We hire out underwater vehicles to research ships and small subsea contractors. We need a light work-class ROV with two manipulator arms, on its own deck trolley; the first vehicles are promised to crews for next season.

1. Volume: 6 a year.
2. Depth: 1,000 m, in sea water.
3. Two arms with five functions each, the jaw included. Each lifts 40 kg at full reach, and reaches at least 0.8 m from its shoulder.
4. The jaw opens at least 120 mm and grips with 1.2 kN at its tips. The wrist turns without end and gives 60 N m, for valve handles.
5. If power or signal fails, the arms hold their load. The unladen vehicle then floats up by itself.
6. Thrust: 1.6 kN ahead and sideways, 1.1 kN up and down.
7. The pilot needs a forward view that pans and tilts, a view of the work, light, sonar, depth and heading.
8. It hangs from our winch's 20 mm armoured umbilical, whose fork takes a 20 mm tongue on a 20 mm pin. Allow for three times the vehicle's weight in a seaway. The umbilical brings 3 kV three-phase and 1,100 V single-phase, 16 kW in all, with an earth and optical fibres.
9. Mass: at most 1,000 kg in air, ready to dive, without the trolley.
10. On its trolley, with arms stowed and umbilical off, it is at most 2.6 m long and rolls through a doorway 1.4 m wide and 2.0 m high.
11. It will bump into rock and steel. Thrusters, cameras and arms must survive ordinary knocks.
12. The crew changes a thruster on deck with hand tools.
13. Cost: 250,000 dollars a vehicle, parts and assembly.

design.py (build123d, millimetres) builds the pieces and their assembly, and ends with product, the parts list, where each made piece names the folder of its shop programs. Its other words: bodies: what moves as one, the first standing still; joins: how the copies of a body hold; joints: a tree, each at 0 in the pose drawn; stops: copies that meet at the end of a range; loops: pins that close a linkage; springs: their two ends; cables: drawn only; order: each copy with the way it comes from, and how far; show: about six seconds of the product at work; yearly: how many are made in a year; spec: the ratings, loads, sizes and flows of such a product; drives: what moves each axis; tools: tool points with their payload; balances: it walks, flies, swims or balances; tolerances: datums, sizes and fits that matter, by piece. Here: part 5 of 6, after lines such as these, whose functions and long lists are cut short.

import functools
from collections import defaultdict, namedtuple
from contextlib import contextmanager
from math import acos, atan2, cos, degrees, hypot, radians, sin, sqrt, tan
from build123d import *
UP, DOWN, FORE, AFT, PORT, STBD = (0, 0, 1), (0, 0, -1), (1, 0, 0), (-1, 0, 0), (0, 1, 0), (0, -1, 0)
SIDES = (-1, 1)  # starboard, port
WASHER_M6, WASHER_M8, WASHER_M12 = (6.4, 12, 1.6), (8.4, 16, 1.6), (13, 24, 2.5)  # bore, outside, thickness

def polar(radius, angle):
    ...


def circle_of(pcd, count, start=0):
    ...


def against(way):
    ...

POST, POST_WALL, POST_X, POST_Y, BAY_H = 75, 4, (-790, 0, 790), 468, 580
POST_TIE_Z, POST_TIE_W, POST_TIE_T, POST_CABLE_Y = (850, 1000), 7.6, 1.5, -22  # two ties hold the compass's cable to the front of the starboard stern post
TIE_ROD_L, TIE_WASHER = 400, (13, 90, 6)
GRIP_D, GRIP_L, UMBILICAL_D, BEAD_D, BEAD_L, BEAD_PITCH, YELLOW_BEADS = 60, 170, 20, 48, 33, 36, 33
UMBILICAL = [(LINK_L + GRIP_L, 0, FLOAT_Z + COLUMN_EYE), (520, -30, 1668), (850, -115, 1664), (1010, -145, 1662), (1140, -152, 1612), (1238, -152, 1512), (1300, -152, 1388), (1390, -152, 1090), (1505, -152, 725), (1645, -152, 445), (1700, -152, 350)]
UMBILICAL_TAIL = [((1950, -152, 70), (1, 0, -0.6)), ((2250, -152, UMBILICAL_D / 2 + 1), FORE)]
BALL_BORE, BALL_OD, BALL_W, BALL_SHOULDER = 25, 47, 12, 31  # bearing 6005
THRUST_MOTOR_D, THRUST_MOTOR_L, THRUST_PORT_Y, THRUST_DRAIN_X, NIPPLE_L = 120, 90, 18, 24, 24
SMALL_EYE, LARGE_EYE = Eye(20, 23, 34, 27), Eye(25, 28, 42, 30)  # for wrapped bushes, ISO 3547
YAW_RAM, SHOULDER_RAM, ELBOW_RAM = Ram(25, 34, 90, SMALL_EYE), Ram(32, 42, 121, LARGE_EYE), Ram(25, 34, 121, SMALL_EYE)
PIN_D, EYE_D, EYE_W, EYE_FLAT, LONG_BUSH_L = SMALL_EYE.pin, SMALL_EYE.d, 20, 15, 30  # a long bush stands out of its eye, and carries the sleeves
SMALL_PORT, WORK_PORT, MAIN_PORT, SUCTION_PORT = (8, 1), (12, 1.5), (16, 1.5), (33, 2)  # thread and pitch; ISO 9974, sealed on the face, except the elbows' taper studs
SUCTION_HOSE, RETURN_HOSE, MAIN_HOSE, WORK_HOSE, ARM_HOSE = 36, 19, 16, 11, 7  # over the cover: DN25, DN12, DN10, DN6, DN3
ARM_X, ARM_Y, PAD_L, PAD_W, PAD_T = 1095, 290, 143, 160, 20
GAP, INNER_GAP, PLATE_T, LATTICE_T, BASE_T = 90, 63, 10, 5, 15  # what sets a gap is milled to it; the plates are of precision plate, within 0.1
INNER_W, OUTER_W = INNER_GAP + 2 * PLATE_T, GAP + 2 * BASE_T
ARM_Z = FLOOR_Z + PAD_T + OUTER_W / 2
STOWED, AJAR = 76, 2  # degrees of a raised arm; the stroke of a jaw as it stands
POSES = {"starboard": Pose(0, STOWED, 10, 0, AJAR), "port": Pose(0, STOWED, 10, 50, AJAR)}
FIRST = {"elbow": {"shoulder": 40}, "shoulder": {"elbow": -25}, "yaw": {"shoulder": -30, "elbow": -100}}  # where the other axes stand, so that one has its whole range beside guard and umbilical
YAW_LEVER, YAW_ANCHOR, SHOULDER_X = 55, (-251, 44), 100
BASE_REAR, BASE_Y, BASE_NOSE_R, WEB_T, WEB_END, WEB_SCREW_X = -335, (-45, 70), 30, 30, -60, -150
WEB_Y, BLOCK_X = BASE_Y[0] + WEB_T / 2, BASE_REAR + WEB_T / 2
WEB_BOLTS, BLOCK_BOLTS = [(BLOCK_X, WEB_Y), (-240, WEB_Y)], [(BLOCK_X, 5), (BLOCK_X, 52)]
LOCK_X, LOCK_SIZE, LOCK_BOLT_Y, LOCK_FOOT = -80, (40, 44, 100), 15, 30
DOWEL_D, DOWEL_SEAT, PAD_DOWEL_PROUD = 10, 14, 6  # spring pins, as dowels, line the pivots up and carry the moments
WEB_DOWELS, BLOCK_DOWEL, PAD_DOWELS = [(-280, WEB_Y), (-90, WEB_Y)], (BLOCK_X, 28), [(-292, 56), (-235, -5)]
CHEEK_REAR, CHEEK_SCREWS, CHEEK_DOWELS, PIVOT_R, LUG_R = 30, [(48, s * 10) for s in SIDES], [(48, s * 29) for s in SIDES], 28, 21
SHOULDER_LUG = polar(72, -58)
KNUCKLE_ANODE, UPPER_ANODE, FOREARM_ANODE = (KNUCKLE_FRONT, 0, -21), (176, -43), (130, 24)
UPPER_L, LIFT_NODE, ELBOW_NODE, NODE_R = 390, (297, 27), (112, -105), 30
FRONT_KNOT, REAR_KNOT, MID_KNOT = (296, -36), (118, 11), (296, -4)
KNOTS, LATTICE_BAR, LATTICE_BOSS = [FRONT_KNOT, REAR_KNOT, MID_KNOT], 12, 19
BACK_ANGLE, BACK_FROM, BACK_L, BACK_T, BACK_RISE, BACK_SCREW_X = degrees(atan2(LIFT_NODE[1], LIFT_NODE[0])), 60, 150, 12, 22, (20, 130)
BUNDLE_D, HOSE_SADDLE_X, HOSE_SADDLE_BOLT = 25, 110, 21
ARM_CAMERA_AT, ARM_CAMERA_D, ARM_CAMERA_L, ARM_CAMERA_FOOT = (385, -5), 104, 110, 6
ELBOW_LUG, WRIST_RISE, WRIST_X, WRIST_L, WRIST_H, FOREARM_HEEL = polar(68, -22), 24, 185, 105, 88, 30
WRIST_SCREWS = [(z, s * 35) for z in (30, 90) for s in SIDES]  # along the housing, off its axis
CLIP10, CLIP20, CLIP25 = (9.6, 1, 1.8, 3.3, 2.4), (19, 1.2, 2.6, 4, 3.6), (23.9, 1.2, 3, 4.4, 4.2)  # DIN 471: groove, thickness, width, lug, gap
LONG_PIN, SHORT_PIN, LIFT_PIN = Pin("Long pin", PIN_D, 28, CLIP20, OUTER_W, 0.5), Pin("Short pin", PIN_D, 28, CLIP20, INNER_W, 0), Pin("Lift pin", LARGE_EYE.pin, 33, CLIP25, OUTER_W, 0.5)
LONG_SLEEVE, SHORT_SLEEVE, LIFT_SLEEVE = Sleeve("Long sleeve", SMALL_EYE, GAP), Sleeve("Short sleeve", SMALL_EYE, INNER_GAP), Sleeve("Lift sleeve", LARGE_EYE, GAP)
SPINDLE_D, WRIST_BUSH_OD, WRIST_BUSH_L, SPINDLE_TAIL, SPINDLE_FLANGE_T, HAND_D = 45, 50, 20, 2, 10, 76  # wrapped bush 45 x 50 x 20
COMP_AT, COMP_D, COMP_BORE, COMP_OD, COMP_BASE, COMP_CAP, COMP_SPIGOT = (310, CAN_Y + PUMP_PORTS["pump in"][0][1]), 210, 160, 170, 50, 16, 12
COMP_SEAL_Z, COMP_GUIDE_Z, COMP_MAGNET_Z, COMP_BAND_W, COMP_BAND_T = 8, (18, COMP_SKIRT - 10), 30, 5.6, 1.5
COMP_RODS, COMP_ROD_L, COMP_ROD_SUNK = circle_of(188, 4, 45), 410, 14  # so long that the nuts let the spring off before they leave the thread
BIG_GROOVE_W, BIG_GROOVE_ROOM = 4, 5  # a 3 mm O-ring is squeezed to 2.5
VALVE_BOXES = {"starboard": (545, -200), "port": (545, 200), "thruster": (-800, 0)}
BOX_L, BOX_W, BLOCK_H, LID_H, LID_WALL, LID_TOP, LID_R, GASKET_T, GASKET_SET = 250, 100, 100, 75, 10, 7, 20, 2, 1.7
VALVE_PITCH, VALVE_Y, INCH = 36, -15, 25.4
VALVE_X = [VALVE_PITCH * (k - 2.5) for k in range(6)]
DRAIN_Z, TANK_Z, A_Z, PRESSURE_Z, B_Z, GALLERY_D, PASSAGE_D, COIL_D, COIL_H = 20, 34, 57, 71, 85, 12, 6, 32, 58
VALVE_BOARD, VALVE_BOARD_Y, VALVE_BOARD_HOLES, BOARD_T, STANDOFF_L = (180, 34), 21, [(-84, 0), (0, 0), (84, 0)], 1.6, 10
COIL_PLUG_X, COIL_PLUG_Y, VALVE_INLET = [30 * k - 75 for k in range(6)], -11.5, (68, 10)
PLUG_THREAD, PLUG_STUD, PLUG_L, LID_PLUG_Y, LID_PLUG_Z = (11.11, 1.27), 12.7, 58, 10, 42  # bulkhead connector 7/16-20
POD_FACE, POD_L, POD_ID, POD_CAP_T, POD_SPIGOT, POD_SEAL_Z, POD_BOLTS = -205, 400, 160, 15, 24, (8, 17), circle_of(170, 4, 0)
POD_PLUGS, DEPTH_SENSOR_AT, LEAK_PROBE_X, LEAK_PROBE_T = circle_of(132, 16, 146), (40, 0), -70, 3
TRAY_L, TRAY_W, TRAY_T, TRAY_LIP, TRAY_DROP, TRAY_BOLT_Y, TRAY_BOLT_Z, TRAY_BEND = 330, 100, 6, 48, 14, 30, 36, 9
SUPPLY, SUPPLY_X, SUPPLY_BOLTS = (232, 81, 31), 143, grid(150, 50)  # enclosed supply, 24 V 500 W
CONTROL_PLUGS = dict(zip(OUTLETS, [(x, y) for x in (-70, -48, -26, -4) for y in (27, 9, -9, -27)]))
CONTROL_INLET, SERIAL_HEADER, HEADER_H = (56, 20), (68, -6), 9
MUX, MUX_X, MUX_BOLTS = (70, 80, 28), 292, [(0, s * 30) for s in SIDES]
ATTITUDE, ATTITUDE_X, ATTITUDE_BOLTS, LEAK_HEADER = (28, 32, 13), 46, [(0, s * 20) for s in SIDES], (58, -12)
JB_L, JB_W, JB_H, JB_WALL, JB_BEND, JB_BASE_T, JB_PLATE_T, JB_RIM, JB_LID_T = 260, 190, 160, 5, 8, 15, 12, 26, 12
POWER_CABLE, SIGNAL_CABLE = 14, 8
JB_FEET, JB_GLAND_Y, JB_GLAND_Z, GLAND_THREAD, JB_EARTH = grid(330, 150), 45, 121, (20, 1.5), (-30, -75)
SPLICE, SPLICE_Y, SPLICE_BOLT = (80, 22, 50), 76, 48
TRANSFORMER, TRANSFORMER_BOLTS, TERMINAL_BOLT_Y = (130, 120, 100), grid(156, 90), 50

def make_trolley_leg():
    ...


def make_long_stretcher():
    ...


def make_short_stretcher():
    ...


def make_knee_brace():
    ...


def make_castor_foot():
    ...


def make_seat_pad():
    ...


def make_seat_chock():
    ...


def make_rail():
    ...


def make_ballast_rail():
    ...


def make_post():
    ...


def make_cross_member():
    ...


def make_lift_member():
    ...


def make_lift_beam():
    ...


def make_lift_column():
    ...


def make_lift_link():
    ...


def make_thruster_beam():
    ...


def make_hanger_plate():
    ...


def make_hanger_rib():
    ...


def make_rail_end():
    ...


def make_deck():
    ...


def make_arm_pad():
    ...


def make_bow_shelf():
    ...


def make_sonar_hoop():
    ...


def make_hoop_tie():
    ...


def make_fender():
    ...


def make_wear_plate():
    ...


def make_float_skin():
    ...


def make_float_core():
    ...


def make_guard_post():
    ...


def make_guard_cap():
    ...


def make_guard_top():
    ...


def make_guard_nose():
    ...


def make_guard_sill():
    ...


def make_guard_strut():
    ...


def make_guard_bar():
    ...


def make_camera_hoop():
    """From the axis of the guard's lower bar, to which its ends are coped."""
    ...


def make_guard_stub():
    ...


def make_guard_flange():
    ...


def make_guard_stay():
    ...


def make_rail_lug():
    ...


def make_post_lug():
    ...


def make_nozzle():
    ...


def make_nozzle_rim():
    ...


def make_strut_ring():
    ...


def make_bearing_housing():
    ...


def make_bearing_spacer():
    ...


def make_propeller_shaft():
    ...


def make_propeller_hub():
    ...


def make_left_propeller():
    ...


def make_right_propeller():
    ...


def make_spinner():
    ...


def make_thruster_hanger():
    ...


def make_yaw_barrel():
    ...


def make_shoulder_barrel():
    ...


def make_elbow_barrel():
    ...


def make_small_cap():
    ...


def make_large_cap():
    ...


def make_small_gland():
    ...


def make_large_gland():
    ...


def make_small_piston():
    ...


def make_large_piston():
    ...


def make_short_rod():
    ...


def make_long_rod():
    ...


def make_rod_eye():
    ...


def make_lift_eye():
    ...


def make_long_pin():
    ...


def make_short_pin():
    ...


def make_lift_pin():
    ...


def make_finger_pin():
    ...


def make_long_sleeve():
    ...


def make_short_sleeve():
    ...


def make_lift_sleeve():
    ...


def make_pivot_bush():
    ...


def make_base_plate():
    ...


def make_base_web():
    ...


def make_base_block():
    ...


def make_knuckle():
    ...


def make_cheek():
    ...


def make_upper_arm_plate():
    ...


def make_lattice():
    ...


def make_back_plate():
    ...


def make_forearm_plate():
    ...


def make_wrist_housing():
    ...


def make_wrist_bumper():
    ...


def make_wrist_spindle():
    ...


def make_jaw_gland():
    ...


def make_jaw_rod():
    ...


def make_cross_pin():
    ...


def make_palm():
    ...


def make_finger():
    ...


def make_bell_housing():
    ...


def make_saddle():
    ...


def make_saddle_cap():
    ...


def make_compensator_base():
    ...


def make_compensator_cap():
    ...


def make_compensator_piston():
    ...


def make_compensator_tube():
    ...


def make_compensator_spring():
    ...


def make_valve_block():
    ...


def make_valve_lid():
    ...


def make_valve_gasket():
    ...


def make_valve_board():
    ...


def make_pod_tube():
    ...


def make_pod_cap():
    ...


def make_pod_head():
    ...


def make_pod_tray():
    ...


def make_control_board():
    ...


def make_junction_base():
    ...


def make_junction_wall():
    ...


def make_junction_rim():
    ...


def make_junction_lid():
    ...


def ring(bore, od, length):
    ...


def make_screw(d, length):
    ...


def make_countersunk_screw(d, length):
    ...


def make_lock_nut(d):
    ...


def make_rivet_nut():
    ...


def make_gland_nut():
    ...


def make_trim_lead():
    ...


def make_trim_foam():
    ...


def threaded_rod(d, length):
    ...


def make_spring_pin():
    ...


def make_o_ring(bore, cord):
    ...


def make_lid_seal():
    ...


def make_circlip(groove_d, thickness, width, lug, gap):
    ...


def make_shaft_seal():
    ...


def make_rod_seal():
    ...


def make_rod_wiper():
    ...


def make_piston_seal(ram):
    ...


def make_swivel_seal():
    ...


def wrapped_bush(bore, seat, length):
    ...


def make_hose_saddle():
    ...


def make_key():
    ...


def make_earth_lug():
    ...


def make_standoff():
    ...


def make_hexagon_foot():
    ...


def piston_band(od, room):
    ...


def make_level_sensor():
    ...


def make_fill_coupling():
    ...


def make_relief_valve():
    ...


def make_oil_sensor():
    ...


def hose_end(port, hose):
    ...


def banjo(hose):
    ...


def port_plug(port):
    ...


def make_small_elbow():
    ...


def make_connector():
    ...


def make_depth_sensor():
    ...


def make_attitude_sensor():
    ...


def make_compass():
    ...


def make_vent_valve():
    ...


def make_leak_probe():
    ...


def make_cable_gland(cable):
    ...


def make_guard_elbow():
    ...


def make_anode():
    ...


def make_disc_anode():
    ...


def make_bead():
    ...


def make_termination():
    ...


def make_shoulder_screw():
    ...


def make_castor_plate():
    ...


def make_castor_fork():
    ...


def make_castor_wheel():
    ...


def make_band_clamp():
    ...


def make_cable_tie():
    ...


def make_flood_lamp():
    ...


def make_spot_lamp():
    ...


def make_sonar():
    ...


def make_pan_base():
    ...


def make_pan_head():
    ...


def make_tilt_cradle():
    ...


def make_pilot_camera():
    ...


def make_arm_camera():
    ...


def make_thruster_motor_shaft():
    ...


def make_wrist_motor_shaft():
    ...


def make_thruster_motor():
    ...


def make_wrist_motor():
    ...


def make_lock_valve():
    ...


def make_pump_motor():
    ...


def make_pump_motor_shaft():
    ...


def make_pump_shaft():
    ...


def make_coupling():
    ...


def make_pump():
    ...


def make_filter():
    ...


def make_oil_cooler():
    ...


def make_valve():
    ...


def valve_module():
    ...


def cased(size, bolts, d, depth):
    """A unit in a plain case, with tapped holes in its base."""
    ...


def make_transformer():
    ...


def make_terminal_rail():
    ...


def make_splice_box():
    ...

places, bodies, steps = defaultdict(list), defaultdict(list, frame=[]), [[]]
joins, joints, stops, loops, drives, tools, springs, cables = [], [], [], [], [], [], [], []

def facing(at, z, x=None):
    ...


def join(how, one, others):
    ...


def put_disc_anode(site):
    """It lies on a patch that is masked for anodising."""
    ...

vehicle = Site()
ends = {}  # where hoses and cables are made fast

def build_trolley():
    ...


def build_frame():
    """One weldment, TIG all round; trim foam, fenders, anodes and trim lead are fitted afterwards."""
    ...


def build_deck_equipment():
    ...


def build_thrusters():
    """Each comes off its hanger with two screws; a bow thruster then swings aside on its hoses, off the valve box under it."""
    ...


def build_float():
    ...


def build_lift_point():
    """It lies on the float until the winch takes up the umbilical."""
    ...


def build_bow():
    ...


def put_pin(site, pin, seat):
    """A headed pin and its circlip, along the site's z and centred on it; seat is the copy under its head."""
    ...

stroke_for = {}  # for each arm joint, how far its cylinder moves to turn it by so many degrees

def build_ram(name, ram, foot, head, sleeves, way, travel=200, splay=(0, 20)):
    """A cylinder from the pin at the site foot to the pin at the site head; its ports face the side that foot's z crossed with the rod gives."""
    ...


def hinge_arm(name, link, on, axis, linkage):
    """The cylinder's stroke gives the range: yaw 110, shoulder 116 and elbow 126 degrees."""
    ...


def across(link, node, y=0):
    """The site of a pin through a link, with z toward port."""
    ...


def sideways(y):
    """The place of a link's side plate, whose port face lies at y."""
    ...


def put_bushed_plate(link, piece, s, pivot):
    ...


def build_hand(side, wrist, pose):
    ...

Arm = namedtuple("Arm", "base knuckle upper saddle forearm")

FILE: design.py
def build_arm(side, s):
    pose, base = POSES[side], vehicle(Pos(ARM_X, s * ARM_Y, ARM_Z))
    knuckle = base(Rot(0, 0, pose.yaw), f"{side} knuckle")
    upper = knuckle(Pos(SHOULDER_X, 0, 0) * Rot(0, -pose.shoulder, 0), f"{side} upper arm")
    forearm = upper(Pos(UPPER_L, 0, 0) * Rot(0, -pose.elbow, 0), f"{side} forearm")
    anchor, ear = base(Pos(*YAW_ANCHOR, 0)), knuckle(Pos(0, YAW_LEVER, 0))
    lift_foot, lift_head = across(knuckle(Pos(SHOULDER_X, 0, 0)), SHOULDER_LUG), across(upper, LIFT_NODE)
    fold_foot, fold_head = across(upper, ELBOW_NODE), across(forearm, ELBOW_LUG)
    dowels = [Pos(x, y, PAD_DOWEL_PROUD - DOWEL_SEAT - PLATE_T - OUTER_W / 2) for x, y in PAD_DOWELS]
    join("press", f"Arm pad-{SIDES.index(s) + 1}", base.put("Spring pin", *dowels, way=[(0, 0, 30), (300, 0, 0)]))
    cheeks, lattices, sides = {}, {}, {}
    with base.group(f"{side} arm", [(0, 0, PAD_DOWEL_PROUD + 2), (600, 0, 0)]):
        block = knuckle.put("Knuckle")
        put_disc_anode(knuckle(facing(KNUCKLE_ANODE, FORE)))
        for t in SIDES:
            join("press", block, knuckle.put("Pivot bush", facing((0, 0, t * INNER_W / 2), (0, 0, t)), way=(0, 0, t), travel=20))
            join("press", block, knuckle.put("Spring pin", *[facing((x, t * (INNER_GAP / 2 - DOWEL_SEAT), z), (0, t, 0)) for x, z in CHEEK_DOWELS], way=(0, t, 0), travel=30))
            cheeks[t] = put_bushed_plate(knuckle, "Cheek", t, SHOULDER_X)
            knuckle.screw(10, 30, [(x, t * INNER_W / 2, z) for x, z in CHEEK_SCREWS], (0, t, 0))
        swing = build_ram(f"{side} yaw", YAW_RAM, anchor, ear, (LONG_SLEEVE, None), PORT, splay=(20, 35))
        put_pin(ear(Rot(180, 0, 0)), SHORT_PIN, block)
        with base.group(f"{side} base", STBD, 200):
            base.put("Base plate", Pos(0, 0, -OUTER_W / 2))
            for piece, place, points in (("Base web", Pos(0, WEB_Y, 0), WEB_DOWELS), ("Base block", Pos(BLOCK_X, 0, 0), [BLOCK_DOWEL])):
                with base.group(f"{side} {piece.lower()}", travel=20):
                    spacer = base.put(piece, place)
                    for t in SIDES:
                        join("press", spacer, base.put("Spring pin", *[facing((x, y, t * (GAP / 2 - DOWEL_SEAT)), (0, 0, t)) for x, y in points], way=(0, 0, t), travel=30))
            base.screw(10, 35, [(WEB_SCREW_X, WEB_Y, -OUTER_W / 2)], DOWN)
            top = base.put("Base plate", Pos(0, 0, GAP / 2))
            base.screw(10, 35, [(WEB_SCREW_X, WEB_Y, OUTER_W / 2)], UP)
            put_disc_anode(base(facing((LOCK_X - LOCK_FOOT, 0, -OUTER_W / 2), DOWN)))
        for pivot in (anchor, base):
            put_pin(pivot(Rot(180, 0, 0)), LONG_PIN, top)
        lock = base(Pos(LOCK_X, 0, OUTER_W / 2))
        lock.put("Lock valve")
        lock.screw(6, 20, [(t * LOCK_FOOT, 0, 8) for t in SIDES], UP)
        lift = build_ram(f"{side} shoulder", SHOULDER_RAM, lift_foot, lift_head, (SHORT_SLEEVE, LIFT_SLEEVE), FORE, splay=(160, 20))
        put_pin(lift_foot, SHORT_PIN, cheeks[-1])
        back = upper(Rot(0, -BACK_ANGLE, 0) * Pos(BACK_FROM, 0, BACK_RISE))
        back.put("Back plate", way=PORT)
        for t in SIDES:
            upper.put("Upper arm plate", sideways(t * (GAP + PLATE_T) / 2 + PLATE_T / 2), way=(0, t, 0))
            back.screw(5, 20, [(x, t * (GAP / 2 + PLATE_T), 0) for x in BACK_SCREW_X], (0, t, 0))
            lattices[t] = upper.put("Lattice", sideways(t * (OUTER_W - LATTICE_T) / 2 + LATTICE_T / 2), way=(0, t, 0))
            shared = [FRONT_KNOT, MID_KNOT] if (s, t) == (1, -1) else []  # the port arm carries a camera
            upper.screw(6, 14, [(x, t * OUTER_W / 2, z) for x, z in KNOTS if (x, z) not in shared], (0, t, 0))
        put_disc_anode(across(upper, UPPER_ANODE, GAP / 2 + PLATE_T))
        put_pin(across(upper, (0, 0)), LONG_PIN, lattices[-1])
        put_pin(lift_head, LIFT_PIN, lattices[-1])
        with forearm.group(f"{side} forearm", FORE):
            wrist = forearm(facing((WRIST_X, 0, WRIST_RISE), FORE, UP))
            build_hand(side, wrist, pose)
            for t in SIDES:
                sides[t] = put_bushed_plate(forearm, "Forearm plate", t, 0)
                forearm.screw(6, 22, [(WRIST_X + x, t * INNER_W / 2, WRIST_RISE + z) for x, z in WRIST_SCREWS], (0, t, 0))
            put_disc_anode(across(forearm, FOREARM_ANODE, INNER_W / 2))
        put_pin(across(upper, (UPPER_L, 0)), LONG_PIN, lattices[-1])
        fold = build_ram(f"{side} elbow", ELBOW_RAM, fold_foot, fold_head, (LONG_SLEEVE, SHORT_SLEEVE), PORT)
        put_pin(fold_foot, LONG_PIN, lattices[-1])
        put_pin(fold_head, SHORT_PIN, sides[-1])
        saddle = back(Pos(HOSE_SADDLE_X, 0, BACK_T / 2))
        saddle.put("Hose saddle", travel=40)
        saddle.screw(5, 12, [(0, t * HOSE_SADDLE_BOLT, 2) for t in SIDES], UP)
        if s > 0:
            camera = upper(sideways(-OUTER_W / 2))
            camera.put("Arm camera")
            camera.screw(6, 20, [(x, z, ARM_CAMERA_FOOT) for x, z in (FRONT_KNOT, MID_KNOT)], UP)
            look = Vector(*polar(1, -STOWED), 0)
            ends["arm camera"] = camera.end(Vector(*ARM_CAMERA_AT, ARM_CAMERA_D / 2 + 10) - look * (ARM_CAMERA_L / 2 + 20), -look)
    brought = [(-130, 0, 0), (0, s * 400, 0)]
    base.put("Washer M12", *[Pos(x, y, OUTER_W / 2) for x, y in WEB_BOLTS + BLOCK_BOLTS], way=[(0, 0, 60), *brought])
    base.screw(12, 140, [(x, y, OUTER_W / 2 + WASHER_M12[2]) for x, y in WEB_BOLTS + BLOCK_BOLTS], UP, brought=brought)
    hinge_arm(f"{side} yaw", knuckle, base, UP, swing)  # 330 N m pulling, 560 pushing
    hinge_arm(f"{side} shoulder", upper, knuckle, STBD, lift)  # 1,210 N m
    hinge_arm(f"{side} elbow", forearm, upper, STBD, fold)  # 700 N m
    for axis, others in FIRST.items():
        stroke = next(joint for joint in joints if joint["name"] == f"{side} {axis} stroke")
        stroke["after"] = {f"{side} {other} stroke": stroke_for[f"{side} {other}"](angle - getattr(pose, other)) for other, angle in others.items()}
    ends[side, "lock in"] = [lock.end((-LOCK_SIZE[0] / 2 - NIPPLE_L, t * LOCK_BOLT_Y, 35), AFT) for t in SIDES]
    ends[side, "lock out"] = [lock.end((t * 10, t * 10, LOCK_SIZE[2] + NIPPLE_L), UP) for t in SIDES]
    return Arm(base, knuckle, upper, saddle, forearm)


def lay_umbilical():
    run = Edge.make_spline([Vector(p) for p in UMBILICAL], [Vector(FORE), (Vector(UMBILICAL[-1]) - Vector(UMBILICAL[-2])).normalized()])
    beads = [(run @ (d / run.length), run % (d / run.length)) for d in range(BEAD_PITCH // 2, int(run.length), BEAD_PITCH)]
    umbilical = vehicle(body="umbilical")  # it is limp, but with its beads it swings as one with the termination
    umbilical.put("Yellow bead", *[facing(*bead) for bead in beads[:YELLOW_BEADS]], way="threaded")
    umbilical.put("Cream bead", *[facing(*bead) for bead in beads[YELLOW_BEADS:]], way="threaded")
    cables.append({"d": UMBILICAL_D, "finish": "yellow plastic", "through": [umbilical.end(*p) for p in [(UMBILICAL[0], FORE), *beads[1::2], *UMBILICAL_TAIL]]})


build_trolley()
build_frame()
junction, pod, valve_boxes = build_deck_equipment()
build_bow()
arms = {side: build_arm(side, s) for s, side in zip(SIDES, POSES)}
build_thrusters()
build_float()
build_lift_point()
lay_umbilical()


# ================================================================ hoses and cables, mostly
# 3 kV three-phase, 4 A: umbilical > terminal rail > pump motor. The stop button, contactor, fuses and insulation monitor are in the
#   surface console; the button opens that contactor, the pump stops, the valves centre and the counterbalance valves hold the arms.
# 1,100 V, 0.5 A: umbilical > terminal rail > transformer. 230 V, 2.3 A: transformer > electronics housing > power supply.
#   The umbilical's earth core is bonded to a stud in the junction box and, with the supply's case, to one in the housing's head.
# Fibre: umbilical > splice box > the hybrid cable that also carries 230 V and earth > multiplexer.
# 24 V, 19 A: power supply > control board, fused there for each outlet. From its headers, each by a connector in the housing's head:
#   two flood lamps (2.5 A) and two spot lamps (1.3 A), on MOSFETs; two level sensors and the oil's pressure and temperature, 4-20 mA;
#   three valve boards (2.4 A), sonar (0.8 A), pan and tilt actuator (1.7 A), two cameras (0.5 A) and the compass (0.1 A), each with an
#   RS-485 pair of its own, which the board passes on to an isolated channel of the multiplexer. The multiplexer (0.3 A) also takes both
#   cameras' video and the depth and attitude sensors, which it feeds. The leak probe goes to the control board.
# Valve boards: twelve MOSFETs each, for the two 0.4 A coils of six valves. Without a command for 0.5 s they let go.
# Oil, 32 l/min at 210 bar and 44 below 150, of which a thruster takes 8: pump > filter > port, starboard and thruster valve boxes >
#   cooler > the arms' boxes > starboard compensator > pump. Each thruster motor, cylinder, wrist motor and jaw has one valve and two hoses.
#   At rest a valve opens both lines to tank; an overloaded cylinder blows off into them at 230 bar, and draws from them on its other side.
# Drain, 0.2 to 1.5 bar above the sea: each motor's case, and with it its bearings > its valve box, whose lid it fills > starboard compensator;
#   the pump's case > bell housing > starboard compensator.
# Most of the ties that hold hoses and cables to frame and deck every 300 mm are left off

CORE, LEAD_WIRE, COIL_WIRE = 6, 2.5, 2
RUBBER, YELLOW_HOSE, BLUE_HOSE, EARTH_WIRE, FIBRE, WIRE = "black rubber", "#b5a92e plastic", "#4a72a8 plastic", "green and yellow plastic", "white plastic", "grey plastic"  # each wire is a sheathed cable with all its cores
ARM_LOOP = [((-275, -95, 25), (1, 0, -0.3)), ((-195, -103, -45), (0.55, 0, -0.83)), ((-95, -108, -112), FORE), ((25, -92, -20), (0.45, 0.2, 0.87))]  # from the arm's base
ARM_LANES = [*circle_of(16, 6), (0, 0)]

ROUTES = {
    "pump to filter": [(150, -135, 785)],
    "return to reservoir": [(415, -470, 675)],
    "pressure aft": [(225, -540, 640), (-15, -390, 650), (-605, -375, 665), (-760, -280, 685)],
    "filter to valves": [(445, 440, 680)],
    "return forward": [(-690, 320, 835), (-365, 405, 650), (-15, 410, 635), (510, 430, 645)],
    "drain aft": [(460, 430, 650), (-90, 360, 640), (-455, 375, 650), (-690, 305, 730)],
    "drain to reservoir": [(-775, -220, 635), (-645, -170, 635), (-575, -130, 640), (-395, -100, 635), (-190, -120, 640), (100, -110, 650), (280, -65, 685)],
    "junction oil": [(255, 65, 730)],
    "umbilical tail": [(80, -160, 1670), (-40, -75, 1620), (25, -60, 1280), (195, -125, 960), (225, -70, 810)],
    "motor cable": [(-355, -60, 735)],
    "starboard yaw A": [(808, -214, 708)],
    "starboard lock A": [(842, -222, 776)],
    "shoulder A": [("knuckle", 12, -8, 218), ("knuckle", 28, 40, 96)],
    "starboard yaw B": [(884, -204, 730)],
    "starboard lock B": [(830, -222, 766)],
    "shoulder B": [("knuckle", -88, -14, 260), ("knuckle", -48, -48, 262), ("knuckle", -10, -10, 180), ("knuckle", 62, -28, 54), ("knuckle", 148, -26, 48)],  # its arch pays out as the arm is lowered
    "starboard elbow A": [(730, -324, 706)],
    "elbow A": [("upper", 232, 12, 50), ("upper", 244, -18, 16), ("upper", 206, -36, -12), ("upper", 106, -32, -42), ("upper", 74, -12, -106)],
    "starboard wrist A": [(704, -234, 688), (770, -358, 730)],
    "wrist A": [("upper", 302, -12, 128), ("upper", 332, -14, 124)],
    "starboard jaw A": [(776, -374, 736)],
    "jaw A": [("forearm", 40, 4, 160), ("forearm", 138, 18, 104)],
    "starboard elbow B": [(784, -390, 728)],
    "elbow B": [("upper", 214, -2, 48), ("upper", 238, 34, -52)],
    "starboard jaw B": [(734, -324, 696)],
    "jaw B": [("upper", 224, -30, 60), ("upper", 276, -38, 106), ("forearm", -40, -44, 132), ("forearm", 50, -50, 124), ("forearm", 188, -42, 84)],
    "starboard wrist B": [(722, -266, 686), (764, -348, 708)],
    "wrist B": [("upper", 356, 30, 94)],
    "starboard wrist drain": [(720, -328, 696)],
    "wrist drain": [("upper", 338, 10, 98)],
    "port yaw A": [(756, 364, 704)],
    "port lock A": [(804, 230, 734), (854, 242, 760)],
    "port yaw B": [(778, 376, 716)],
    "port lock B": [(820, 252, 772)],
    "port elbow A": [(780, 198, 728)],
    "port wrist A": [(770, 196, 734)],
    "port jaw A": [(694, 150, 686)],
    "port elbow B": [(784, 176, 724)],
    "port jaw B": [(722, 168, 698)],
    "port wrist B": [(742, 200, 710)],
    "port wrist drain": [(732, 192, 696)],
    "starboard stern A": [(-505, -195, 825), (-395, -365, 915), (-415, -390, 955)],
    "starboard stern B": [(-550, -205, 825), (-435, -355, 865), (-430, -420, 935)],
    "starboard bow A": [(-635, -115, 720), (-590, -135, 735), (-490, -140, 770), (20, -130, 820), (540, -145, 985), (730, -45, 990), (775, -80, 980)],
    "starboard bow B": [(-695, -65, 710), (-665, -110, 710), (-650, -125, 720), (-535, -155, 805), (80, -145, 795), (335, -160, 810), (700, -80, 850), (805, -105, 945)],
    "stern vertical A": [(-435, 15, 770)],
    "stern vertical B": [(-450, -25, 775)],
    "bow vertical A": [(-470, 110, 695), (-380, 140, 760), (-80, 125, 835), (125, 35, 840), (305, -5, 790)],
    "bow vertical B": [(-582, 112, 748), (-332, 158, 802), (-264, 162, 804), (-142, 144, 808), (46, 104, 844), (192, 24, 828), (262, 0, 814), (326, 0, 804), (358, 10, 818)],
    "port bow A": [(-440, 115, 725), (-255, 110, 735), (500, 145, 810), (680, 90, 850), (800, 95, 945)],
    "port bow B": [(-584, 102, 734), (-470, 128, 776), (-380, 142, 788), (-286, 136, 796), (128, 138, 802), (342, 166, 802), (430, 178, 806), (738, 124, 862), (790, 102, 912), (788, 108, 956)],
    "port stern A": [(-525, 185, 815), (-410, 380, 920), (-435, 415, 955)],
    "port stern B": [(-545, 185, 815), (-520, 210, 830), (-385, 390, 895)],
    "starboard stern drain": [(-530, -155, 825), (-385, -385, 930)],
    "starboard bow drain": [(-490, -105, 690), (-365, -140, 765), (-220, -120, 795), (-95, -135, 820), (95, -120, 840), (150, -130, 845), (200, -150, 860), (260, -165, 900), (325, -160, 940), (660, -160, 1100), (780, -95, 1075), (800, -105, 1025)],
    "stern vertical drain": [(-475, -100, 725)],
    "bow vertical drain": [(-505, 100, 655), (-315, 140, 775), (140, 100, 765), (315, 25, 795)],
    "port bow drain": [(-580, 85, 635), (-485, 105, 645), (-395, 135, 700), (-315, 130, 770), (-210, 125, 785), (60, 130, 785), (185, 155, 800), (345, 165, 825), (530, 190, 820), (725, 95, 895), (795, 90, 960)],
    "port stern drain": [(-605, 170, 800), (-405, 410, 920)],
    "junction": [(-100, 190, 685), (-95, 160, 705), (-200, 85, 735)],
    "starboard valves": [(240, 175, 635), (425, 130, 655), (490, 70, 710)],
    "port valves": [(20, 325, 635), (275, 365, 665)],
    "thruster valves": [(-80, 375, 655), (-525, 405, 645), (-670, 380, 710)],
    "sonar": [(40, 375, 910), (85, 385, 1140), (245, 400, 1180), (745, 345, 1185), (910, 195, 1200), (910, 105, 1270), (900, 25, 1290)],
    "pan": [(50, 400, 915), (110, 400, 1150), (350, 420, 1180), (765, 315, 1170)],
    "pilot camera": [(60, 375, 910), (120, 385, 1150), (220, 385, 1190), (500, 405, 1170), (640, 415, 1175), (855, 225, 1170), (895, 90, 1155)],
    "arm camera": [(315, 160, 835), (660, 240, 800)],
    "up to the camera": [("base", -195, -115, 5), ("base", -90, -135, -125), ("base", 15, -130, -10), ("upper", 300, -125, 120)],  # it hangs beside the hoses' loop, with slack for yaw and shoulder together
    "starboard flood lamp": [(-10, 415, 905), (85, 355, 1075), (95, 270, 1190), (100, -90, 1185), (140, -335, 1180), (665, -415, 1180), (880, -395, 1190), (955, -425, 1265)],
    "port flood lamp": [(40, 360, 905), (130, 400, 1155), (275, 410, 1170), (865, 400, 1170), (950, 430, 1270)],
    "starboard spot lamp": [(-45, 275, 805), (30, 375, 910), (25, 415, 1025), (95, 285, 1165), (115, 55, 1180), (120, -250, 1175), (180, -375, 1170), (860, -420, 1185), (1065, -425, 1220)],
    "port spot lamp": [(-30, 240, 790), (70, 390, 905), (45, 430, 1045), (100, 390, 1175), (190, 375, 1185), (855, 425, 1180), (1075, 425, 1260), (1160, 440, 1385), (1190, 420, 1445), (1220, 405, 1445)],
    "junction earth": [(12, -60, 728)],
    "mains lead": [(-250, 206, 699)],
    "earth lead": [(-238, 218, 698)],
    "24 V lead": [(-522, 184, 720), (-490, 188, 774)],
    "multiplexer lead": [(-376, 210, 764)],
    "fibre": [(-241, 202, 671), (-250, 201, 673), (-297, 192, 690), (-423, 192, 740), (-451, 200, 745)],
    "depth lead": [(-316, 242, 766)],
    "attitude lead": [(-312, 240, 754)],
    "leak lead": [(-332, 286, 690), (-412, 284, 750)],
    "pressure loop": [(616, 33, 746), (617, -31, 746)],
    "tank loop": [(726, 82, 642), (776, 30, 634), (764, -40, 640), (692, -76, 652)],
    "drain loop": [(462, 48, 712), (448, 0, 730), (462, -48, 712)],
    "to the cooler": [(-800, 202, 674), (-860, 258, 748), (-844, 278, 810), (-784, 288, 838), (-724, 302, 808)],
    "pump case": [(-95, -245, 910), (-140, -245, 935), (-180, -245, 910)],
    "bell to reservoir": [(-170, -220, 870), (85, -115, 770), (265, -90, 710)],
    "oil sensor": [(-85, 365, 665), (-375, 375, 665), (-500, 365, 710), (-695, 315, 735)],
    "port level": [(-25, 140, 810), (245, 140, 915), (360, 135, 980), (390, 170, 985)],
    "starboard level": [(-60, 170, 845), (20, -65, 840), (200, -190, 975)],
    "compass": [(-85, 170, 715), (-80, 130, 730), (-145, 85, 725), (-200, -120, 775), (-305, -190, 825), (-555, -315, 830), (-650, -365, 835), (-730, -475, 815)],
    "up to the compass": [(-735, -475, 1040), (-710, -200, 1115)],
    "housing earth": [(-98, 52, 778)],
    "fibre in": [(108, -32, 760)],
    "fibre out": [(-108, 52, 752)],
    "serial ribbon": [(-458, 244, 750)],
    "arm camera video": [(-242, 276, 778), (-404, 270, 768)],
    "pilot camera video": [(-240, 296, 762), (-468, 270, 744)],
    "starboard valves lead": [(-264, 186, 720), (-298, 202, 758)],
    "port valves lead": [(-264, 288, 692), (-284, 284, 746)],
    "thruster valves lead": [(-266, 288, 700), (-284, 292, 730), (-304, 266, 760)],
    "oil sensor lead": [(-300, 278, 758)],
    "sonar lead": [(-320, 274, 760)],
    "pan lead": [(-342, 272, 762)],
    "pilot camera lead": [(-340, 256, 766)],
    "arm camera lead": [(-342, 238, 768)],
    "starboard flood lamp lead": [(-358, 264, 772)],
    "port flood lamp lead": [(-350, 244, 776)],
    "starboard spot lamp lead": [(-362, 228, 768)],
    "port spot lamp lead": [(-360, 212, 768)],
    "port level lead": [(-322, 238, 764)],
    "starboard level lead": [(-320, 222, 762)],
    "compass lead": [(-282, 190, 732), (-322, 206, 758)],
}


def via(name, arm=None):
    """The free points of a route: on the vehicle, or on the named links of an arm."""
    return [[getattr(arm, p[0]).body, getattr(arm, p[0]).at(*p[1:])] if arm else [vehicle.body, list(p)] for p in ROUTES[name]]


def lay(d, finish, *stations):
    """From one end to the other; at a free point the cable heads between its neighbours."""
    points = [p for station in stations for p in ([station] if isinstance(station[0], str) else station)]
    spots = [Vector(p[1]) for p in points]
    heading = lambda k: [round(v, 3) for v in ((spots[k] - spots[k - 1]).normalized() + (spots[k + 1] - spots[k]).normalized()).normalized()]
    through = [p if len(p) > 2 else [*p, heading(k)] for k, p in enumerate(points[:-1])]
    cables.append({"d": d, "finish": finish, "through": [*through, [*points[-1][:2], list(against(points[-1][2]))]]})


def gland_end(t, s, inside=False):
    return junction.end((t * (JB_L / 2 + (-9 if inside else NIPPLE_L)), s * JB_GLAND_Y, JB_GLAND_Z), (-t if inside else t, 0, 0))


def lay_mains():
    for line, hose in (("pressure", MAIN_HOSE), ("tank", RETURN_HOSE), ("drain", MAIN_HOSE)):
        lay(hose, RUBBER, ends["port", line, -1], via(f"{line} loop"), ends["starboard", line, 1])
    lay(SUCTION_HOSE, RUBBER, ends["compensator", -1, "suction"], ends["pump in"])
    lay(MAIN_HOSE, RUBBER, ends["pump out"], via("pump to filter"), ends["filter in"])
    lay(RETURN_HOSE, RUBBER, ends["starboard", "tank", -1], via("return to reservoir"), ends["compensator", -1, "return"])
    lay(MAIN_HOSE, BLUE_HOSE, ends["starboard", "pressure", -1], via("pressure aft"), ends["thruster", "pressure", -1])
    lay(MAIN_HOSE, RUBBER, ends["filter out"], via("filter to valves"), ends["port", "pressure", 1])
    lay(RETURN_HOSE, RUBBER, ends["thruster", "tank", 1], via("to the cooler"), ends["cooler in"])
    lay(RETURN_HOSE, RUBBER, ends["cooler out"], via("return forward"), ends["port", "tank", 1])
    lay(MAIN_HOSE, RUBBER, ends["port", "drain", 1], via("drain aft"), ends["thruster", "drain", 1])
    lay(MAIN_HOSE, RUBBER, ends["thruster", "drain", -1], via("drain to reservoir"), ends["compensator", -1, "drain"])
    lay(WORK_HOSE, RUBBER, ends["pump case"], via("pump case"), ends["bell in"])
    lay(WORK_HOSE, RUBBER, ends["bell out"], via("bell to reservoir"), ends["compensator", -1, "case"])
    lay(WORK_HOSE, RUBBER, ends["compensator", 1, "case"], via("junction oil"), gland_end(1, 1))
    lay(POWER_CABLE, YELLOW_HOSE, ends["spout"], via("umbilical tail"), gland_end(1, -1))
    lay(POWER_CABLE, RUBBER, gland_end(-1, -1), via("motor cable"), ends["pump motor"])


def lay_thruster_hoses():
    names = ("starboard stern", "starboard bow", "stern vertical", "bow vertical", "port bow", "port stern")
    for k, port in enumerate(ends["thruster", "work"]):
        name = names[k // 2]
        lay(WORK_HOSE, YELLOW_HOSE if name == "starboard bow" else RUBBER, port, via(f"{name} {'AB'[k % 2]}"), ends[f"{name} thruster"][k % 2])
    for name, port in zip(names, ends["thruster", "drains"]):
        lay(WORK_HOSE, RUBBER, port, via(f"{name} drain"), ends[f"{name} thruster"][2])


def lay_arm_hoses(side, arm):
    """Yaw and shoulder hoses lie along the base; the other seven hang in a loop and climb the back of the upper arm."""
    ports = ends[side, "work"]
    for k, line in enumerate("AB"):
        lay(ARM_HOSE, RUBBER, ports[8 + k], via(f"{side} yaw {line}"), ends[f"{side} yaw"][k])
        lay(ARM_HOSE, BLUE_HOSE, ports[6 + k], via(f"{side} lock {line}"), ends[side, "lock in"][k])
        lay(ARM_HOSE, RUBBER, ends[side, "lock out"][k], via(f"shoulder {line}", arm), ends[f"{side} shoulder"][k])
    for (u, v), (axis, k) in zip(ARM_LANES, (("elbow", 0), ("wrist", 0), ("jaw", 0), ("elbow", 1), ("jaw", 1), ("wrist", 1), ("wrist", 2))):
        port, line = ports[2 * ("elbow", "jaw", "wrist").index(axis) + k] if k < 2 else ends[side, "drains"][0], ("A", "B", "drain")[k]
        loop = [arm.base.end(Vector(at) + (0, u, 0) + Vector(along).cross(Vector(PORT)).normalized() * v, along) for at, along in ARM_LOOP]
        held = [arm.saddle.end((x, u, BUNDLE_D / 2 + v), FORE) for x in (-12, 12)]
        lay(ARM_HOSE, RUBBER, port, via(f"{side} {axis} {line}"), loop, held, via(f"{axis} {line}", arm), ends[f"{side} {axis}"][k])


POD_LINES = ["junction", "starboard valves", "port valves", "thruster valves", "oil sensor", "sonar", "pan", "pilot camera", "arm camera",
             "starboard flood lamp", "port flood lamp", "starboard spot lamp", "port spot lamp", "port level", "starboard level", "compass"]  # in the order of the head's connectors


def lay_signal_cables():
    loads = ends | {"junction": gland_end(-1, 1), "oil sensor": ends["thruster", "pressure", 1]} | {f"{name} valves": ends[name, "plug"] for name in VALVE_BOXES}
    loads |= {f"{side} {load}": ends[load, s] for load in ("flood lamp", "spot lamp", "level") for s, side in zip(SIDES, POSES)}
    tied = [vehicle.end((POST_X[0] + (POST + SIGNAL_CABLE) / 2, POST_CABLE_Y - POST_Y, z), UP) for z in POST_TIE_Z]
    further = {"arm camera": [arms["port"].base.end((-280, -62, 75), FORE), via("up to the camera", arms["port"])], "compass": [*tied, via("up to the compass")]}
    for plug, name in zip(ends["pod"], POD_LINES):
        lay(SIGNAL_CABLE, RUBBER, plug, via(name), *further.get(name, []), loads[name])


def wire_boxes():
    terminal = lambda x, s: junction.end((x, s * 13, TRANSFORMER[2] + 16), (0, s, 0))
    winding = lambda x: junction.end((x, JB_GLAND_Y, TRANSFORMER[2] - 18), UP)
    for a, b in ((gland_end(1, -1, True), terminal(32, -1)), (gland_end(-1, -1, True), terminal(-32, -1)), (terminal(20, 1), winding(20)), (winding(-25), gland_end(-1, 1, True))):
        lay(CORE, WIRE, a, b)
    lay(4, EARTH_WIRE, terminal(6, -1), via("junction earth"), ends["junction earth"])
    lay(LEAD_WIRE, EARTH_WIRE, terminal(6, 1), via("housing earth"), gland_end(-1, 1, True))
    splice = lambda s: junction.end((s * SPLICE[0] / 2, SPLICE_Y, SPLICE[2] - 12), (s, 0, 0))
    lay(COIL_WIRE, FIBRE, gland_end(1, -1, True), via("fibre in"), splice(1))
    lay(COIL_WIRE, FIBRE, splice(-1), via("fibre out"), gland_end(-1, 1, True))
    for block, lid, board in valve_boxes:
        header = lambda x, y: board.end((x, y, BOARD_T + HEADER_H), UP)
        lay(LEAD_WIRE, WIRE, lid.end((BOX_L / 2 - PLUG_STUD, LID_PLUG_Y, LID_PLUG_Z), AFT), header(*VALVE_INLET))
        for x, plug in zip(VALVE_X, COIL_PLUG_X):
            lay(COIL_WIRE, WIRE, block.end((x, VALVE_Y + COIL_D / 2, BLOCK_H + 53), PORT), header(plug, COIL_PLUG_Y))
    head, tray, board = pod
    *leads, depth = ([head.end((x, y, z), DOWN) for z in (POD_CAP_T - PLUG_STUD, -POD_SPIGOT)] for x, y in [*POD_PLUGS, DEPTH_SENSOR_AT])
    leads, headers = dict(zip(POD_LINES, leads)), {name: board.end((*at, BOARD_T + HEADER_H), UP) for name, at in CONTROL_PLUGS.items()}
    supply = lambda s, y=34: tray.end((SUPPLY_X + s * SUPPLY[0] / 2, y, -SUPPLY[2] / 2), (s, 0, 0))
    fibre, power, data, *video = (tray.end((MUX_X - MUX[0] / 2, y, TRAY_T + 20), AFT) for y in (32, 22, 0, -22, -32))
    serial = [tray.end((MUX_X - MUX[0] / 2, y, TRAY_T + 24), AFT) for y in (-12, 12)]
    lay(LEAD_WIRE, WIRE, leads["junction"], via("mains lead"), supply(-1))
    lay(LEAD_WIRE, EARTH_WIRE, ends["earth"], via("earth lead"), supply(-1, 24))
    lay(4, WIRE, supply(1), via("24 V lead"), board.end((*CONTROL_INLET, BOARD_T + HEADER_H), UP))
    lay(LEAD_WIRE, WIRE, headers["multiplexer"], via("multiplexer lead"), power)
    lay(1, WIRE, board.end((*SERIAL_HEADER, BOARD_T + HEADER_H), UP), via("serial ribbon"), data)  # flat, 20 cores
    for name in POD_LINES[1:]:
        lay(LEAD_WIRE, WIRE, leads[name], via(f"{name} lead"), headers[name])
    lay(COIL_WIRE, FIBRE, leads["junction"], via("fibre"), fibre)
    lay(COIL_WIRE, WIRE, depth, via("depth lead"), serial[0])
    lay(COIL_WIRE, WIRE, tray.end((ATTITUDE_X + 6, 8, TRAY_T + ATTITUDE[2]), UP), via("attitude lead"), serial[1])
    lay(COIL_WIRE, WIRE, ends["leak probe"], via("leak lead"), board.end((*LEAK_HEADER, BOARD_T + HEADER_H), UP))
    for name, socket in zip(("arm camera", "pilot camera"), video):
        lay(COIL_WIRE, RUBBER, leads[name], via(f"{name} video"), socket)


lay_mains()
for side, arm in arms.items():
    lay_arm_hoses(side, arm)
lay_thruster_hoses()
lay_signal_cables()
wire_boxes()


def copies(name, piece):
    return [place * piece for place in places[name]]


if __name__ == "__main__":
    assembly = Compound(children=[
        *copies("Castor foot", make_castor_foot()),  # Castor foot
        *copies("Trolley leg", make_trolley_leg()),  # Trolley leg
        *copies("Seat pad", make_seat_pad()),  # Seat pad
        *copies("Seat chock", make_seat_chock()),  # Seat chock
        *copies("Long stretcher", make_long_stretcher()),  # Long stretcher
        *copies("Knee brace", make_knee_brace()),  # Knee brace
        *copies("Short stretcher", make_short_stretcher()),  # Short stretcher
        *copies("Castor plate", make_castor_plate()),  # Castor plate
        *copies("Castor fork", make_castor_fork()),  # Castor fork
        *copies("Castor wheel", make_castor_wheel()),  # Castor wheel
        *copies("Rail", make_rail()),  # Rail
        *copies("Post", make_post()),  # Post
        *copies("Rail end", make_rail_end()),  # Rail end
        *copies("Rail lug", make_rail_lug()),  # Rail lug
        *copies("Ballast rail", make_ballast_rail()),  # Ballast rail
        *copies("Cross member", make_cross_member()),  # Cross member
        *copies("Lift member", make_lift_member()),  # Lift member
        *copies("Thruster beam", make_thruster_beam()),  # Thruster beam
        *copies("Thruster hanger", make_thruster_hanger()),  # Thruster hanger
        *copies("Lift beam", make_lift_beam()),  # Lift beam
        *copies("Lift column", make_lift_column()),  # Lift column
        *copies("Hanger plate", make_hanger_plate()),  # Hanger plate
        *copies("Hanger rib", make_hanger_rib()),  # Hanger rib
        *copies("Arm pad", make_arm_pad()),  # Arm pad
        *copies("Deck", make_deck()),  # Deck
        *copies("Bow shelf", make_bow_shelf()),  # Bow shelf
        *copies("Sonar hoop", make_sonar_hoop()),  # Sonar hoop
        *copies("Hoop tie", make_hoop_tie()),  # Hoop tie
        *copies("Trim foam", make_trim_foam()),  # Trim foam
        *copies("Fender", make_fender()),  # Fender
        *copies("Wear plate", make_wear_plate()),  # Wear plate
        *copies("Rivet nut", make_rivet_nut()),  # Rivet nut
        *copies("Anode", make_anode()),  # Anode
        *copies("Cable tie", make_cable_tie()),  # Cable tie
        *copies("Trim lead", make_trim_lead()),  # Trim lead
        *copies("Junction base", make_junction_base()),  # Junction base
        *copies("Junction wall", make_junction_wall()),  # Junction wall
        *copies("Junction rim", make_junction_rim()),  # Junction rim
        *copies("Earth lug", make_earth_lug()),  # Earth lug
        *copies("Splice box", make_splice_box()),  # Splice box
        *copies("Transformer", make_transformer()),  # Transformer
        *copies("Terminal rail", make_terminal_rail()),  # Terminal rail
        *copies("Cable gland", make_cable_gland(POWER_CABLE)),  # Cable gland
        *copies("Gland nut", make_gland_nut()),  # Gland nut
        *copies("Small cable gland", make_cable_gland(SIGNAL_CABLE)),  # Small cable gland
        *copies("Bulkhead fitting", hose_end(GLAND_THREAD, WORK_HOSE)),  # Bulkhead fitting
        *copies("Lid seal", make_lid_seal()),  # Lid seal
        *copies("Junction lid", make_junction_lid()),  # Junction lid
        *copies("Work plug", port_plug(WORK_PORT)),  # Work plug
        *copies("Saddle", make_saddle()),  # Saddle
        *copies("Pump motor", make_pump_motor()),  # Pump motor
        *copies("Pump motor shaft", make_pump_motor_shaft()),  # Pump motor shaft
        *copies("Coupling", make_coupling()),  # Coupling
        *copies("Bell housing", make_bell_housing()),  # Bell housing
        *copies("Pump", make_pump()),  # Pump
        *copies("Pump shaft", make_pump_shaft()),  # Pump shaft
        *copies("Work fitting", hose_end(WORK_PORT, WORK_HOSE)),  # Work fitting
        *copies("Pod head", make_pod_head()),  # Pod head
        *copies("Connector", make_connector()),  # Connector
        *copies("Hybrid connector", make_connector()),  # Hybrid connector
        *copies("Depth sensor", make_depth_sensor()),  # Depth sensor
        *copies("Leak probe", make_leak_probe()),  # Leak probe
        *copies("Pod tray", make_pod_tray()),  # Pod tray
        *copies("Power supply", cased(SUPPLY, SUPPLY_BOLTS, 4, 6)),  # Power supply
        *copies("Multiplexer", cased(MUX, MUX_BOLTS, 4, 6)),  # Multiplexer
        *copies("Attitude sensor", make_attitude_sensor()),  # Attitude sensor
        *copies("Standoff", make_standoff()),  # Standoff
        *copies("Control board", make_control_board()),  # Control board
        *copies("Pod tube", make_pod_tube()),  # Pod tube
        *copies("Pod cap", make_pod_cap()),  # Pod cap
        *copies("Vent valve", make_vent_valve()),  # Vent valve
        *copies("Disc anode", make_disc_anode()),  # Disc anode
        *copies("Saddle cap", make_saddle_cap()),  # Saddle cap
        *copies("Filter", make_filter()),  # Filter
        *copies("Compensator base", make_compensator_base()),  # Compensator base
        *copies("Suction fitting", hose_end(SUCTION_PORT, SUCTION_HOSE)),  # Suction fitting
        *copies("Return fitting", hose_end(MAIN_PORT, RETURN_HOSE)),  # Return fitting
        *copies("Main fitting", hose_end(MAIN_PORT, MAIN_HOSE)),  # Main fitting
        *copies("Fill coupling", make_fill_coupling()),  # Fill coupling
        *copies("Relief valve", make_relief_valve()),  # Relief valve
        *copies("Hexagon foot", make_hexagon_foot()),  # Hexagon foot
        *copies("Level sensor", make_level_sensor()),  # Level sensor
        *copies("Compensator rod", threaded_rod(8, COMP_ROD_L)),  # Compensator rod
        *copies("Compensator tube", make_compensator_tube()),  # Compensator tube
        *copies("Compensator piston", make_compensator_piston()),  # Compensator piston
        *copies("Guide band", piston_band(COMP_BORE, 2 * COMP_BAND_T)),  # Guide band

        *copies("Magnet band", piston_band(COMP_BORE - 1, BIG_GROOVE_ROOM)),  # Magnet band
        *copies("Small plug", port_plug(SMALL_PORT)),  # Small plug
        *copies("Compensator spring", make_compensator_spring()),  # Compensator spring
        *copies("Compensator cap", make_compensator_cap()),  # Compensator cap
        *copies("Suction plug", port_plug(SUCTION_PORT)),  # Suction plug
        *copies("Main plug", port_plug(MAIN_PORT)),  # Main plug
        *copies("Valve block", make_valve_block()),  # Valve block
        *copies("Arm valve", make_valve()),  # Arm valve
        *copies("Counterbalance valve", valve_module()),  # Counterbalance valve
        *copies("Arm fitting", hose_end(WORK_PORT, ARM_HOSE)),  # Arm fitting
        *copies("Wrist relief valve", valve_module()),  # Wrist relief valve
        *copies("Return banjo", banjo(RETURN_HOSE)),  # Return banjo
        *copies("Main banjo", banjo(MAIN_HOSE)),  # Main banjo
        *copies("Valve board", make_valve_board()),  # Valve board
        *copies("Valve gasket", make_valve_gasket()),  # Valve gasket
        *copies("Valve lid", make_valve_lid()),  # Valve lid
        *copies("Thruster valve", make_valve()),  # Thruster valve
        *copies("Oil sensor", make_oil_sensor()),  # Oil sensor
        *copies("Oil cooler", make_oil_cooler()),  # Oil cooler
        *copies("Compass", make_compass()),  # Compass
        *copies("Sonar", make_sonar()),  # Sonar
        *copies("Pan base", make_pan_base()),  # Pan base
        *copies("Pan head", make_pan_head()),  # Pan head
        *copies("Tilt cradle", make_tilt_cradle()),  # Tilt cradle
        *copies("Pilot camera", make_pilot_camera()),  # Pilot camera
        *copies("Guard post", make_guard_post()),  # Guard post
        *copies("Guard cap", make_guard_cap()),  # Guard cap
        *copies("Guard stub", make_guard_stub()),  # Guard stub
        *copies("Guard flange", make_guard_flange()),  # Guard flange
        *copies("Post lug", make_post_lug()),  # Post lug
        *copies("Guard sill", make_guard_sill()),  # Guard sill
        *copies("Guard strut", make_guard_strut()),  # Guard strut
        *copies("Guard top", make_guard_top()),  # Guard top
        *copies("Guard nose", make_guard_nose()),  # Guard nose
        *copies("Guard elbow", make_guard_elbow()),  # Guard elbow
        *copies("Guard bar", make_guard_bar()),  # Guard bar
        *copies("Camera hoop", make_camera_hoop()),  # Camera hoop
        *copies("Guard stay", make_guard_stay()),  # Guard stay
        *copies("Flood lamp", make_flood_lamp()),  # Flood lamp
        *copies("Band clamp", make_band_clamp()),  # Band clamp
        *copies("Spot lamp", make_spot_lamp()),  # Spot lamp
        *copies("Spring pin", make_spring_pin()),  # Spring pin
        *copies("Knuckle", make_knuckle()),  # Knuckle
        *copies("Pivot bush", make_pivot_bush()),  # Pivot bush
        *copies("Cheek", make_cheek()),  # Cheek
        *copies("Small cap", make_small_cap()),  # Small cap
        *copies("Long eye bush", wrapped_bush(SMALL_EYE.pin, SMALL_EYE.bore, LONG_BUSH_L)),  # Long eye bush
        *copies("Long sleeve", make_long_sleeve()),  # Long sleeve
        *copies("Yaw barrel", make_yaw_barrel()),  # Yaw barrel
        *copies("Short rod", make_short_rod()),  # Short rod
        *copies("Rod eye", make_rod_eye()),  # Rod eye
        *copies("Eye bush", wrapped_bush(SMALL_EYE.pin, SMALL_EYE.bore, EYE_W)),  # Eye bush
        *copies("Small gland", make_small_gland()),  # Small gland
        *copies("Rod seal", make_rod_seal()),  # Rod seal
        *copies("Rod wiper", make_rod_wiper()),  # Rod wiper
        *copies("Small piston", make_small_piston()),  # Small piston
        *copies("Piston seal 25", make_piston_seal(ELBOW_RAM)),  # Piston seal 25
        *copies("Small elbow", make_small_elbow()),  # Small elbow
        *copies("Short pin", make_short_pin()),  # Short pin
        *copies("Circlip 20", make_circlip(*CLIP20)),  # Circlip 20
        *copies("Base plate", make_base_plate()),  # Base plate
        *copies("Base web", make_base_web()),  # Base web
        *copies("Base block", make_base_block()),  # Base block
        *copies("Long pin", make_long_pin()),  # Long pin
        *copies("Lock valve", make_lock_valve()),  # Lock valve
        *copies("Large cap", make_large_cap()),  # Large cap
        *copies("Short sleeve", make_short_sleeve()),  # Short sleeve
        *copies("Shoulder barrel", make_shoulder_barrel()),  # Shoulder barrel
        *copies("Long rod", make_long_rod()),  # Long rod
        *copies("Lift eye", make_lift_eye()),  # Lift eye
        *copies("Lift eye bush", wrapped_bush(LARGE_EYE.pin, LARGE_EYE.bore, LONG_BUSH_L)),  # Lift eye bush
        *copies("Lift sleeve", make_lift_sleeve()),  # Lift sleeve
        *copies("Large gland", make_large_gland()),  # Large gland
        *copies("Large piston", make_large_piston()),  # Large piston
        *copies("Piston seal 32", make_piston_seal(SHOULDER_RAM)),  # Piston seal 32
        *copies("Back plate", make_back_plate()),  # Back plate
        *copies("Upper arm plate", make_upper_arm_plate()),  # Upper arm plate
        *copies("Lattice", make_lattice()),  # Lattice
        *copies("Lift pin", make_lift_pin()),  # Lift pin
        *copies("Circlip 25", make_circlip(*CLIP25)),  # Circlip 25
        *copies("Wrist housing", make_wrist_housing()),  # Wrist housing
        *copies("Swivel seal", make_swivel_seal()),  # Swivel seal
        *copies("Wrist bush", wrapped_bush(SPINDLE_D, WRIST_BUSH_OD, WRIST_BUSH_L)),  # Wrist bush
        *copies("Wrist bumper", make_wrist_bumper()),  # Wrist bumper
        *copies("Wrist spindle", make_wrist_spindle()),  # Wrist spindle
        *copies("Bearing inner ring", ring(BALL_BORE, 32, BALL_W)),  # Bearing inner ring
        *copies("Bearing outer ring", ring(32.4, BALL_OD, BALL_W)),  # Bearing outer ring
        *copies("Wrist motor", make_wrist_motor()),  # Wrist motor
        *copies("Wrist motor shaft", make_wrist_motor_shaft()),  # Wrist motor shaft
        *copies("Jaw gland", make_jaw_gland()),  # Jaw gland
        *copies("Jaw rod", make_jaw_rod()),  # Jaw rod
        *copies("Palm", make_palm()),  # Palm
        *copies("Finger", make_finger()),  # Finger
        *copies("Finger pin", make_finger_pin()),  # Finger pin
        *copies("Circlip 10", make_circlip(*CLIP10)),  # Circlip 10
        *copies("Cross pin", make_cross_pin()),  # Cross pin
        *copies("Forearm plate", make_forearm_plate()),  # Forearm plate
        *copies("Elbow barrel", make_elbow_barrel()),  # Elbow barrel
        *copies("Hose saddle", make_hose_saddle()),  # Hose saddle
        *copies("Arm camera", make_arm_camera()),  # Arm camera
        *copies("Strut ring", make_strut_ring()),  # Strut ring
        *copies("Bearing housing", make_bearing_housing()),  # Bearing housing
        *copies("Shaft seal", make_shaft_seal()),  # Shaft seal
        *copies("Propeller shaft", make_propeller_shaft()),  # Propeller shaft
        *copies("Bearing spacer", make_bearing_spacer()),  # Bearing spacer
        *copies("Thruster motor", make_thruster_motor()),  # Thruster motor
        *copies("Thruster motor shaft", make_thruster_motor_shaft()),  # Thruster motor shaft
        *copies("Key", make_key()),  # Key
        *copies("Propeller hub", make_propeller_hub()),  # Propeller hub
        *copies("Left propeller", make_left_propeller()),  # Left propeller
        *copies("Spinner", make_spinner()),  # Spinner
        *copies("Nozzle", make_nozzle()),  # Nozzle
        *copies("Nozzle rim", make_nozzle_rim()),  # Nozzle rim
        *copies("Right propeller", make_right_propeller()),  # Right propeller
        *copies("Tie rod", threaded_rod(12, TIE_ROD_L)),  # Tie rod
        *copies("Float skin", make_float_skin()),  # Float skin
        *copies("Float core", make_float_core()),  # Float core
        *copies("Tie washer", ring(*TIE_WASHER)),  # Tie washer
        *copies("Lift link", make_lift_link()),  # Lift link
        *copies("Umbilical termination", make_termination()),  # Umbilical termination
        *copies("Shoulder screw", make_shoulder_screw()),  # Shoulder screw
        *copies("Yellow bead", make_bead()),  # Yellow bead
        *copies("Cream bead", make_bead()),  # Cream bead
        *copies("Countersunk screw M4x20", make_countersunk_screw(4, 20)),  # Countersunk screw M4x20
        *copies("Countersunk screw M5x25", make_countersunk_screw(5, 25)),  # Countersunk screw M5x25
        *copies("Countersunk screw M5x30", make_countersunk_screw(5, 30)),  # Countersunk screw M5x30
        *copies("Lock nut M8", make_lock_nut(8)),  # Lock nut M8
        *copies("Lock nut M12", make_lock_nut(12)),  # Lock nut M12
        *copies("Lock nut M16", make_lock_nut(16)),  # Lock nut M16
        *copies("O-ring 10x1.5", make_o_ring(10, 1.5)),  # O-ring 10x1.5
        *copies("O-ring 25x2", make_o_ring(25, 2)),  # O-ring 25x2
        *copies("O-ring 29x2", make_o_ring(29, 2)),  # O-ring 29x2
        *copies("O-ring 32x2", make_o_ring(32, 2)),  # O-ring 32x2
        *copies("O-ring 50x2", make_o_ring(50, 2)),  # O-ring 50x2
        *copies("O-ring 83x2", make_o_ring(83, 2)),  # O-ring 83x2
        *copies("O-ring 107x2", make_o_ring(107, 2)),  # O-ring 107x2
        *copies("O-ring 155x3", make_o_ring(155, 3)),  # O-ring 155x3
        *copies("Screw M3x6", make_screw(3, 6)),  # Screw M3x6
        *copies("Screw M4x8", make_screw(4, 8)),  # Screw M4x8
        *copies("Screw M4x10", make_screw(4, 10)),  # Screw M4x10
        *copies("Screw M5x12", make_screw(5, 12)),  # Screw M5x12
        *copies("Screw M5x16", make_screw(5, 16)),  # Screw M5x16
        *copies("Screw M5x20", make_screw(5, 20)),  # Screw M5x20
        *copies("Screw M5x25", make_screw(5, 25)),  # Screw M5x25
        *copies("Screw M6x14", make_screw(6, 14)),  # Screw M6x14
        *copies("Screw M6x16", make_screw(6, 16)),  # Screw M6x16
        *copies("Screw M6x20", make_screw(6, 20)),  # Screw M6x20
        *copies("Screw M6x22", make_screw(6, 22)),  # Screw M6x22
        *copies("Screw M6x25", make_screw(6, 25)),  # Screw M6x25
        *copies("Screw M6x50", make_screw(6, 50)),  # Screw M6x50
        *copies("Screw M6x65", make_screw(6, 65)),  # Screw M6x65
        *copies("Screw M6x85", make_screw(6, 85)),  # Screw M6x85
        *copies("Screw M6x90", make_screw(6, 90)),  # Screw M6x90
        *copies("Screw M8x14", make_screw(8, 14)),  # Screw M8x14
        *copies("Screw M8x16", make_screw(8, 16)),  # Screw M8x16
        *copies("Screw M8x20", make_screw(8, 20)),  # Screw M8x20
        *copies("Screw M8x25", make_screw(8, 25)),  # Screw M8x25
        *copies("Screw M8x35", make_screw(8, 35)),  # Screw M8x35
        *copies("Screw M8x130", make_screw(8, 130)),  # Screw M8x130
        *copies("Screw M8x140", make_screw(8, 140)),  # Screw M8x140
        *copies("Screw M8x160", make_screw(8, 160)),  # Screw M8x160
        *copies("Screw M10x16", make_screw(10, 16)),  # Screw M10x16
        *copies("Screw M10x30", make_screw(10, 30)),  # Screw M10x30
        *copies("Screw M10x35", make_screw(10, 35)),  # Screw M10x35
        *copies("Screw M10x50", make_screw(10, 50)),  # Screw M10x50
        *copies("Screw M12x140", make_screw(12, 140)),  # Screw M12x140
        *copies("Washer M6", ring(*WASHER_M6)),  # Washer M6
        *copies("Washer M8", ring(*WASHER_M8)),  # Washer M8
        *copies("Washer M12", ring(*WASHER_M12)),  # Washer M12
    ])


HARD = "stainless steel 420"
ALU, SHEET_ALU, STAINLESS, STEEL, BRONZE, ACETAL = "aluminium 6061-T6", "aluminium 5052-H32", "stainless steel 316", "mild steel S235", "phosphor bronze", "acetal (POM)"
TEAL, GREY, BLACK, BLUE = "#6f9499 paint", "#b9b9bc paint", "#1b1b1d anodised", "#1d4f9c anodised"


def thread(male, size, start, end):
    return {"male": male, "d": size[0], "pitch": size[1], "from": list(start), "to": list(end)}
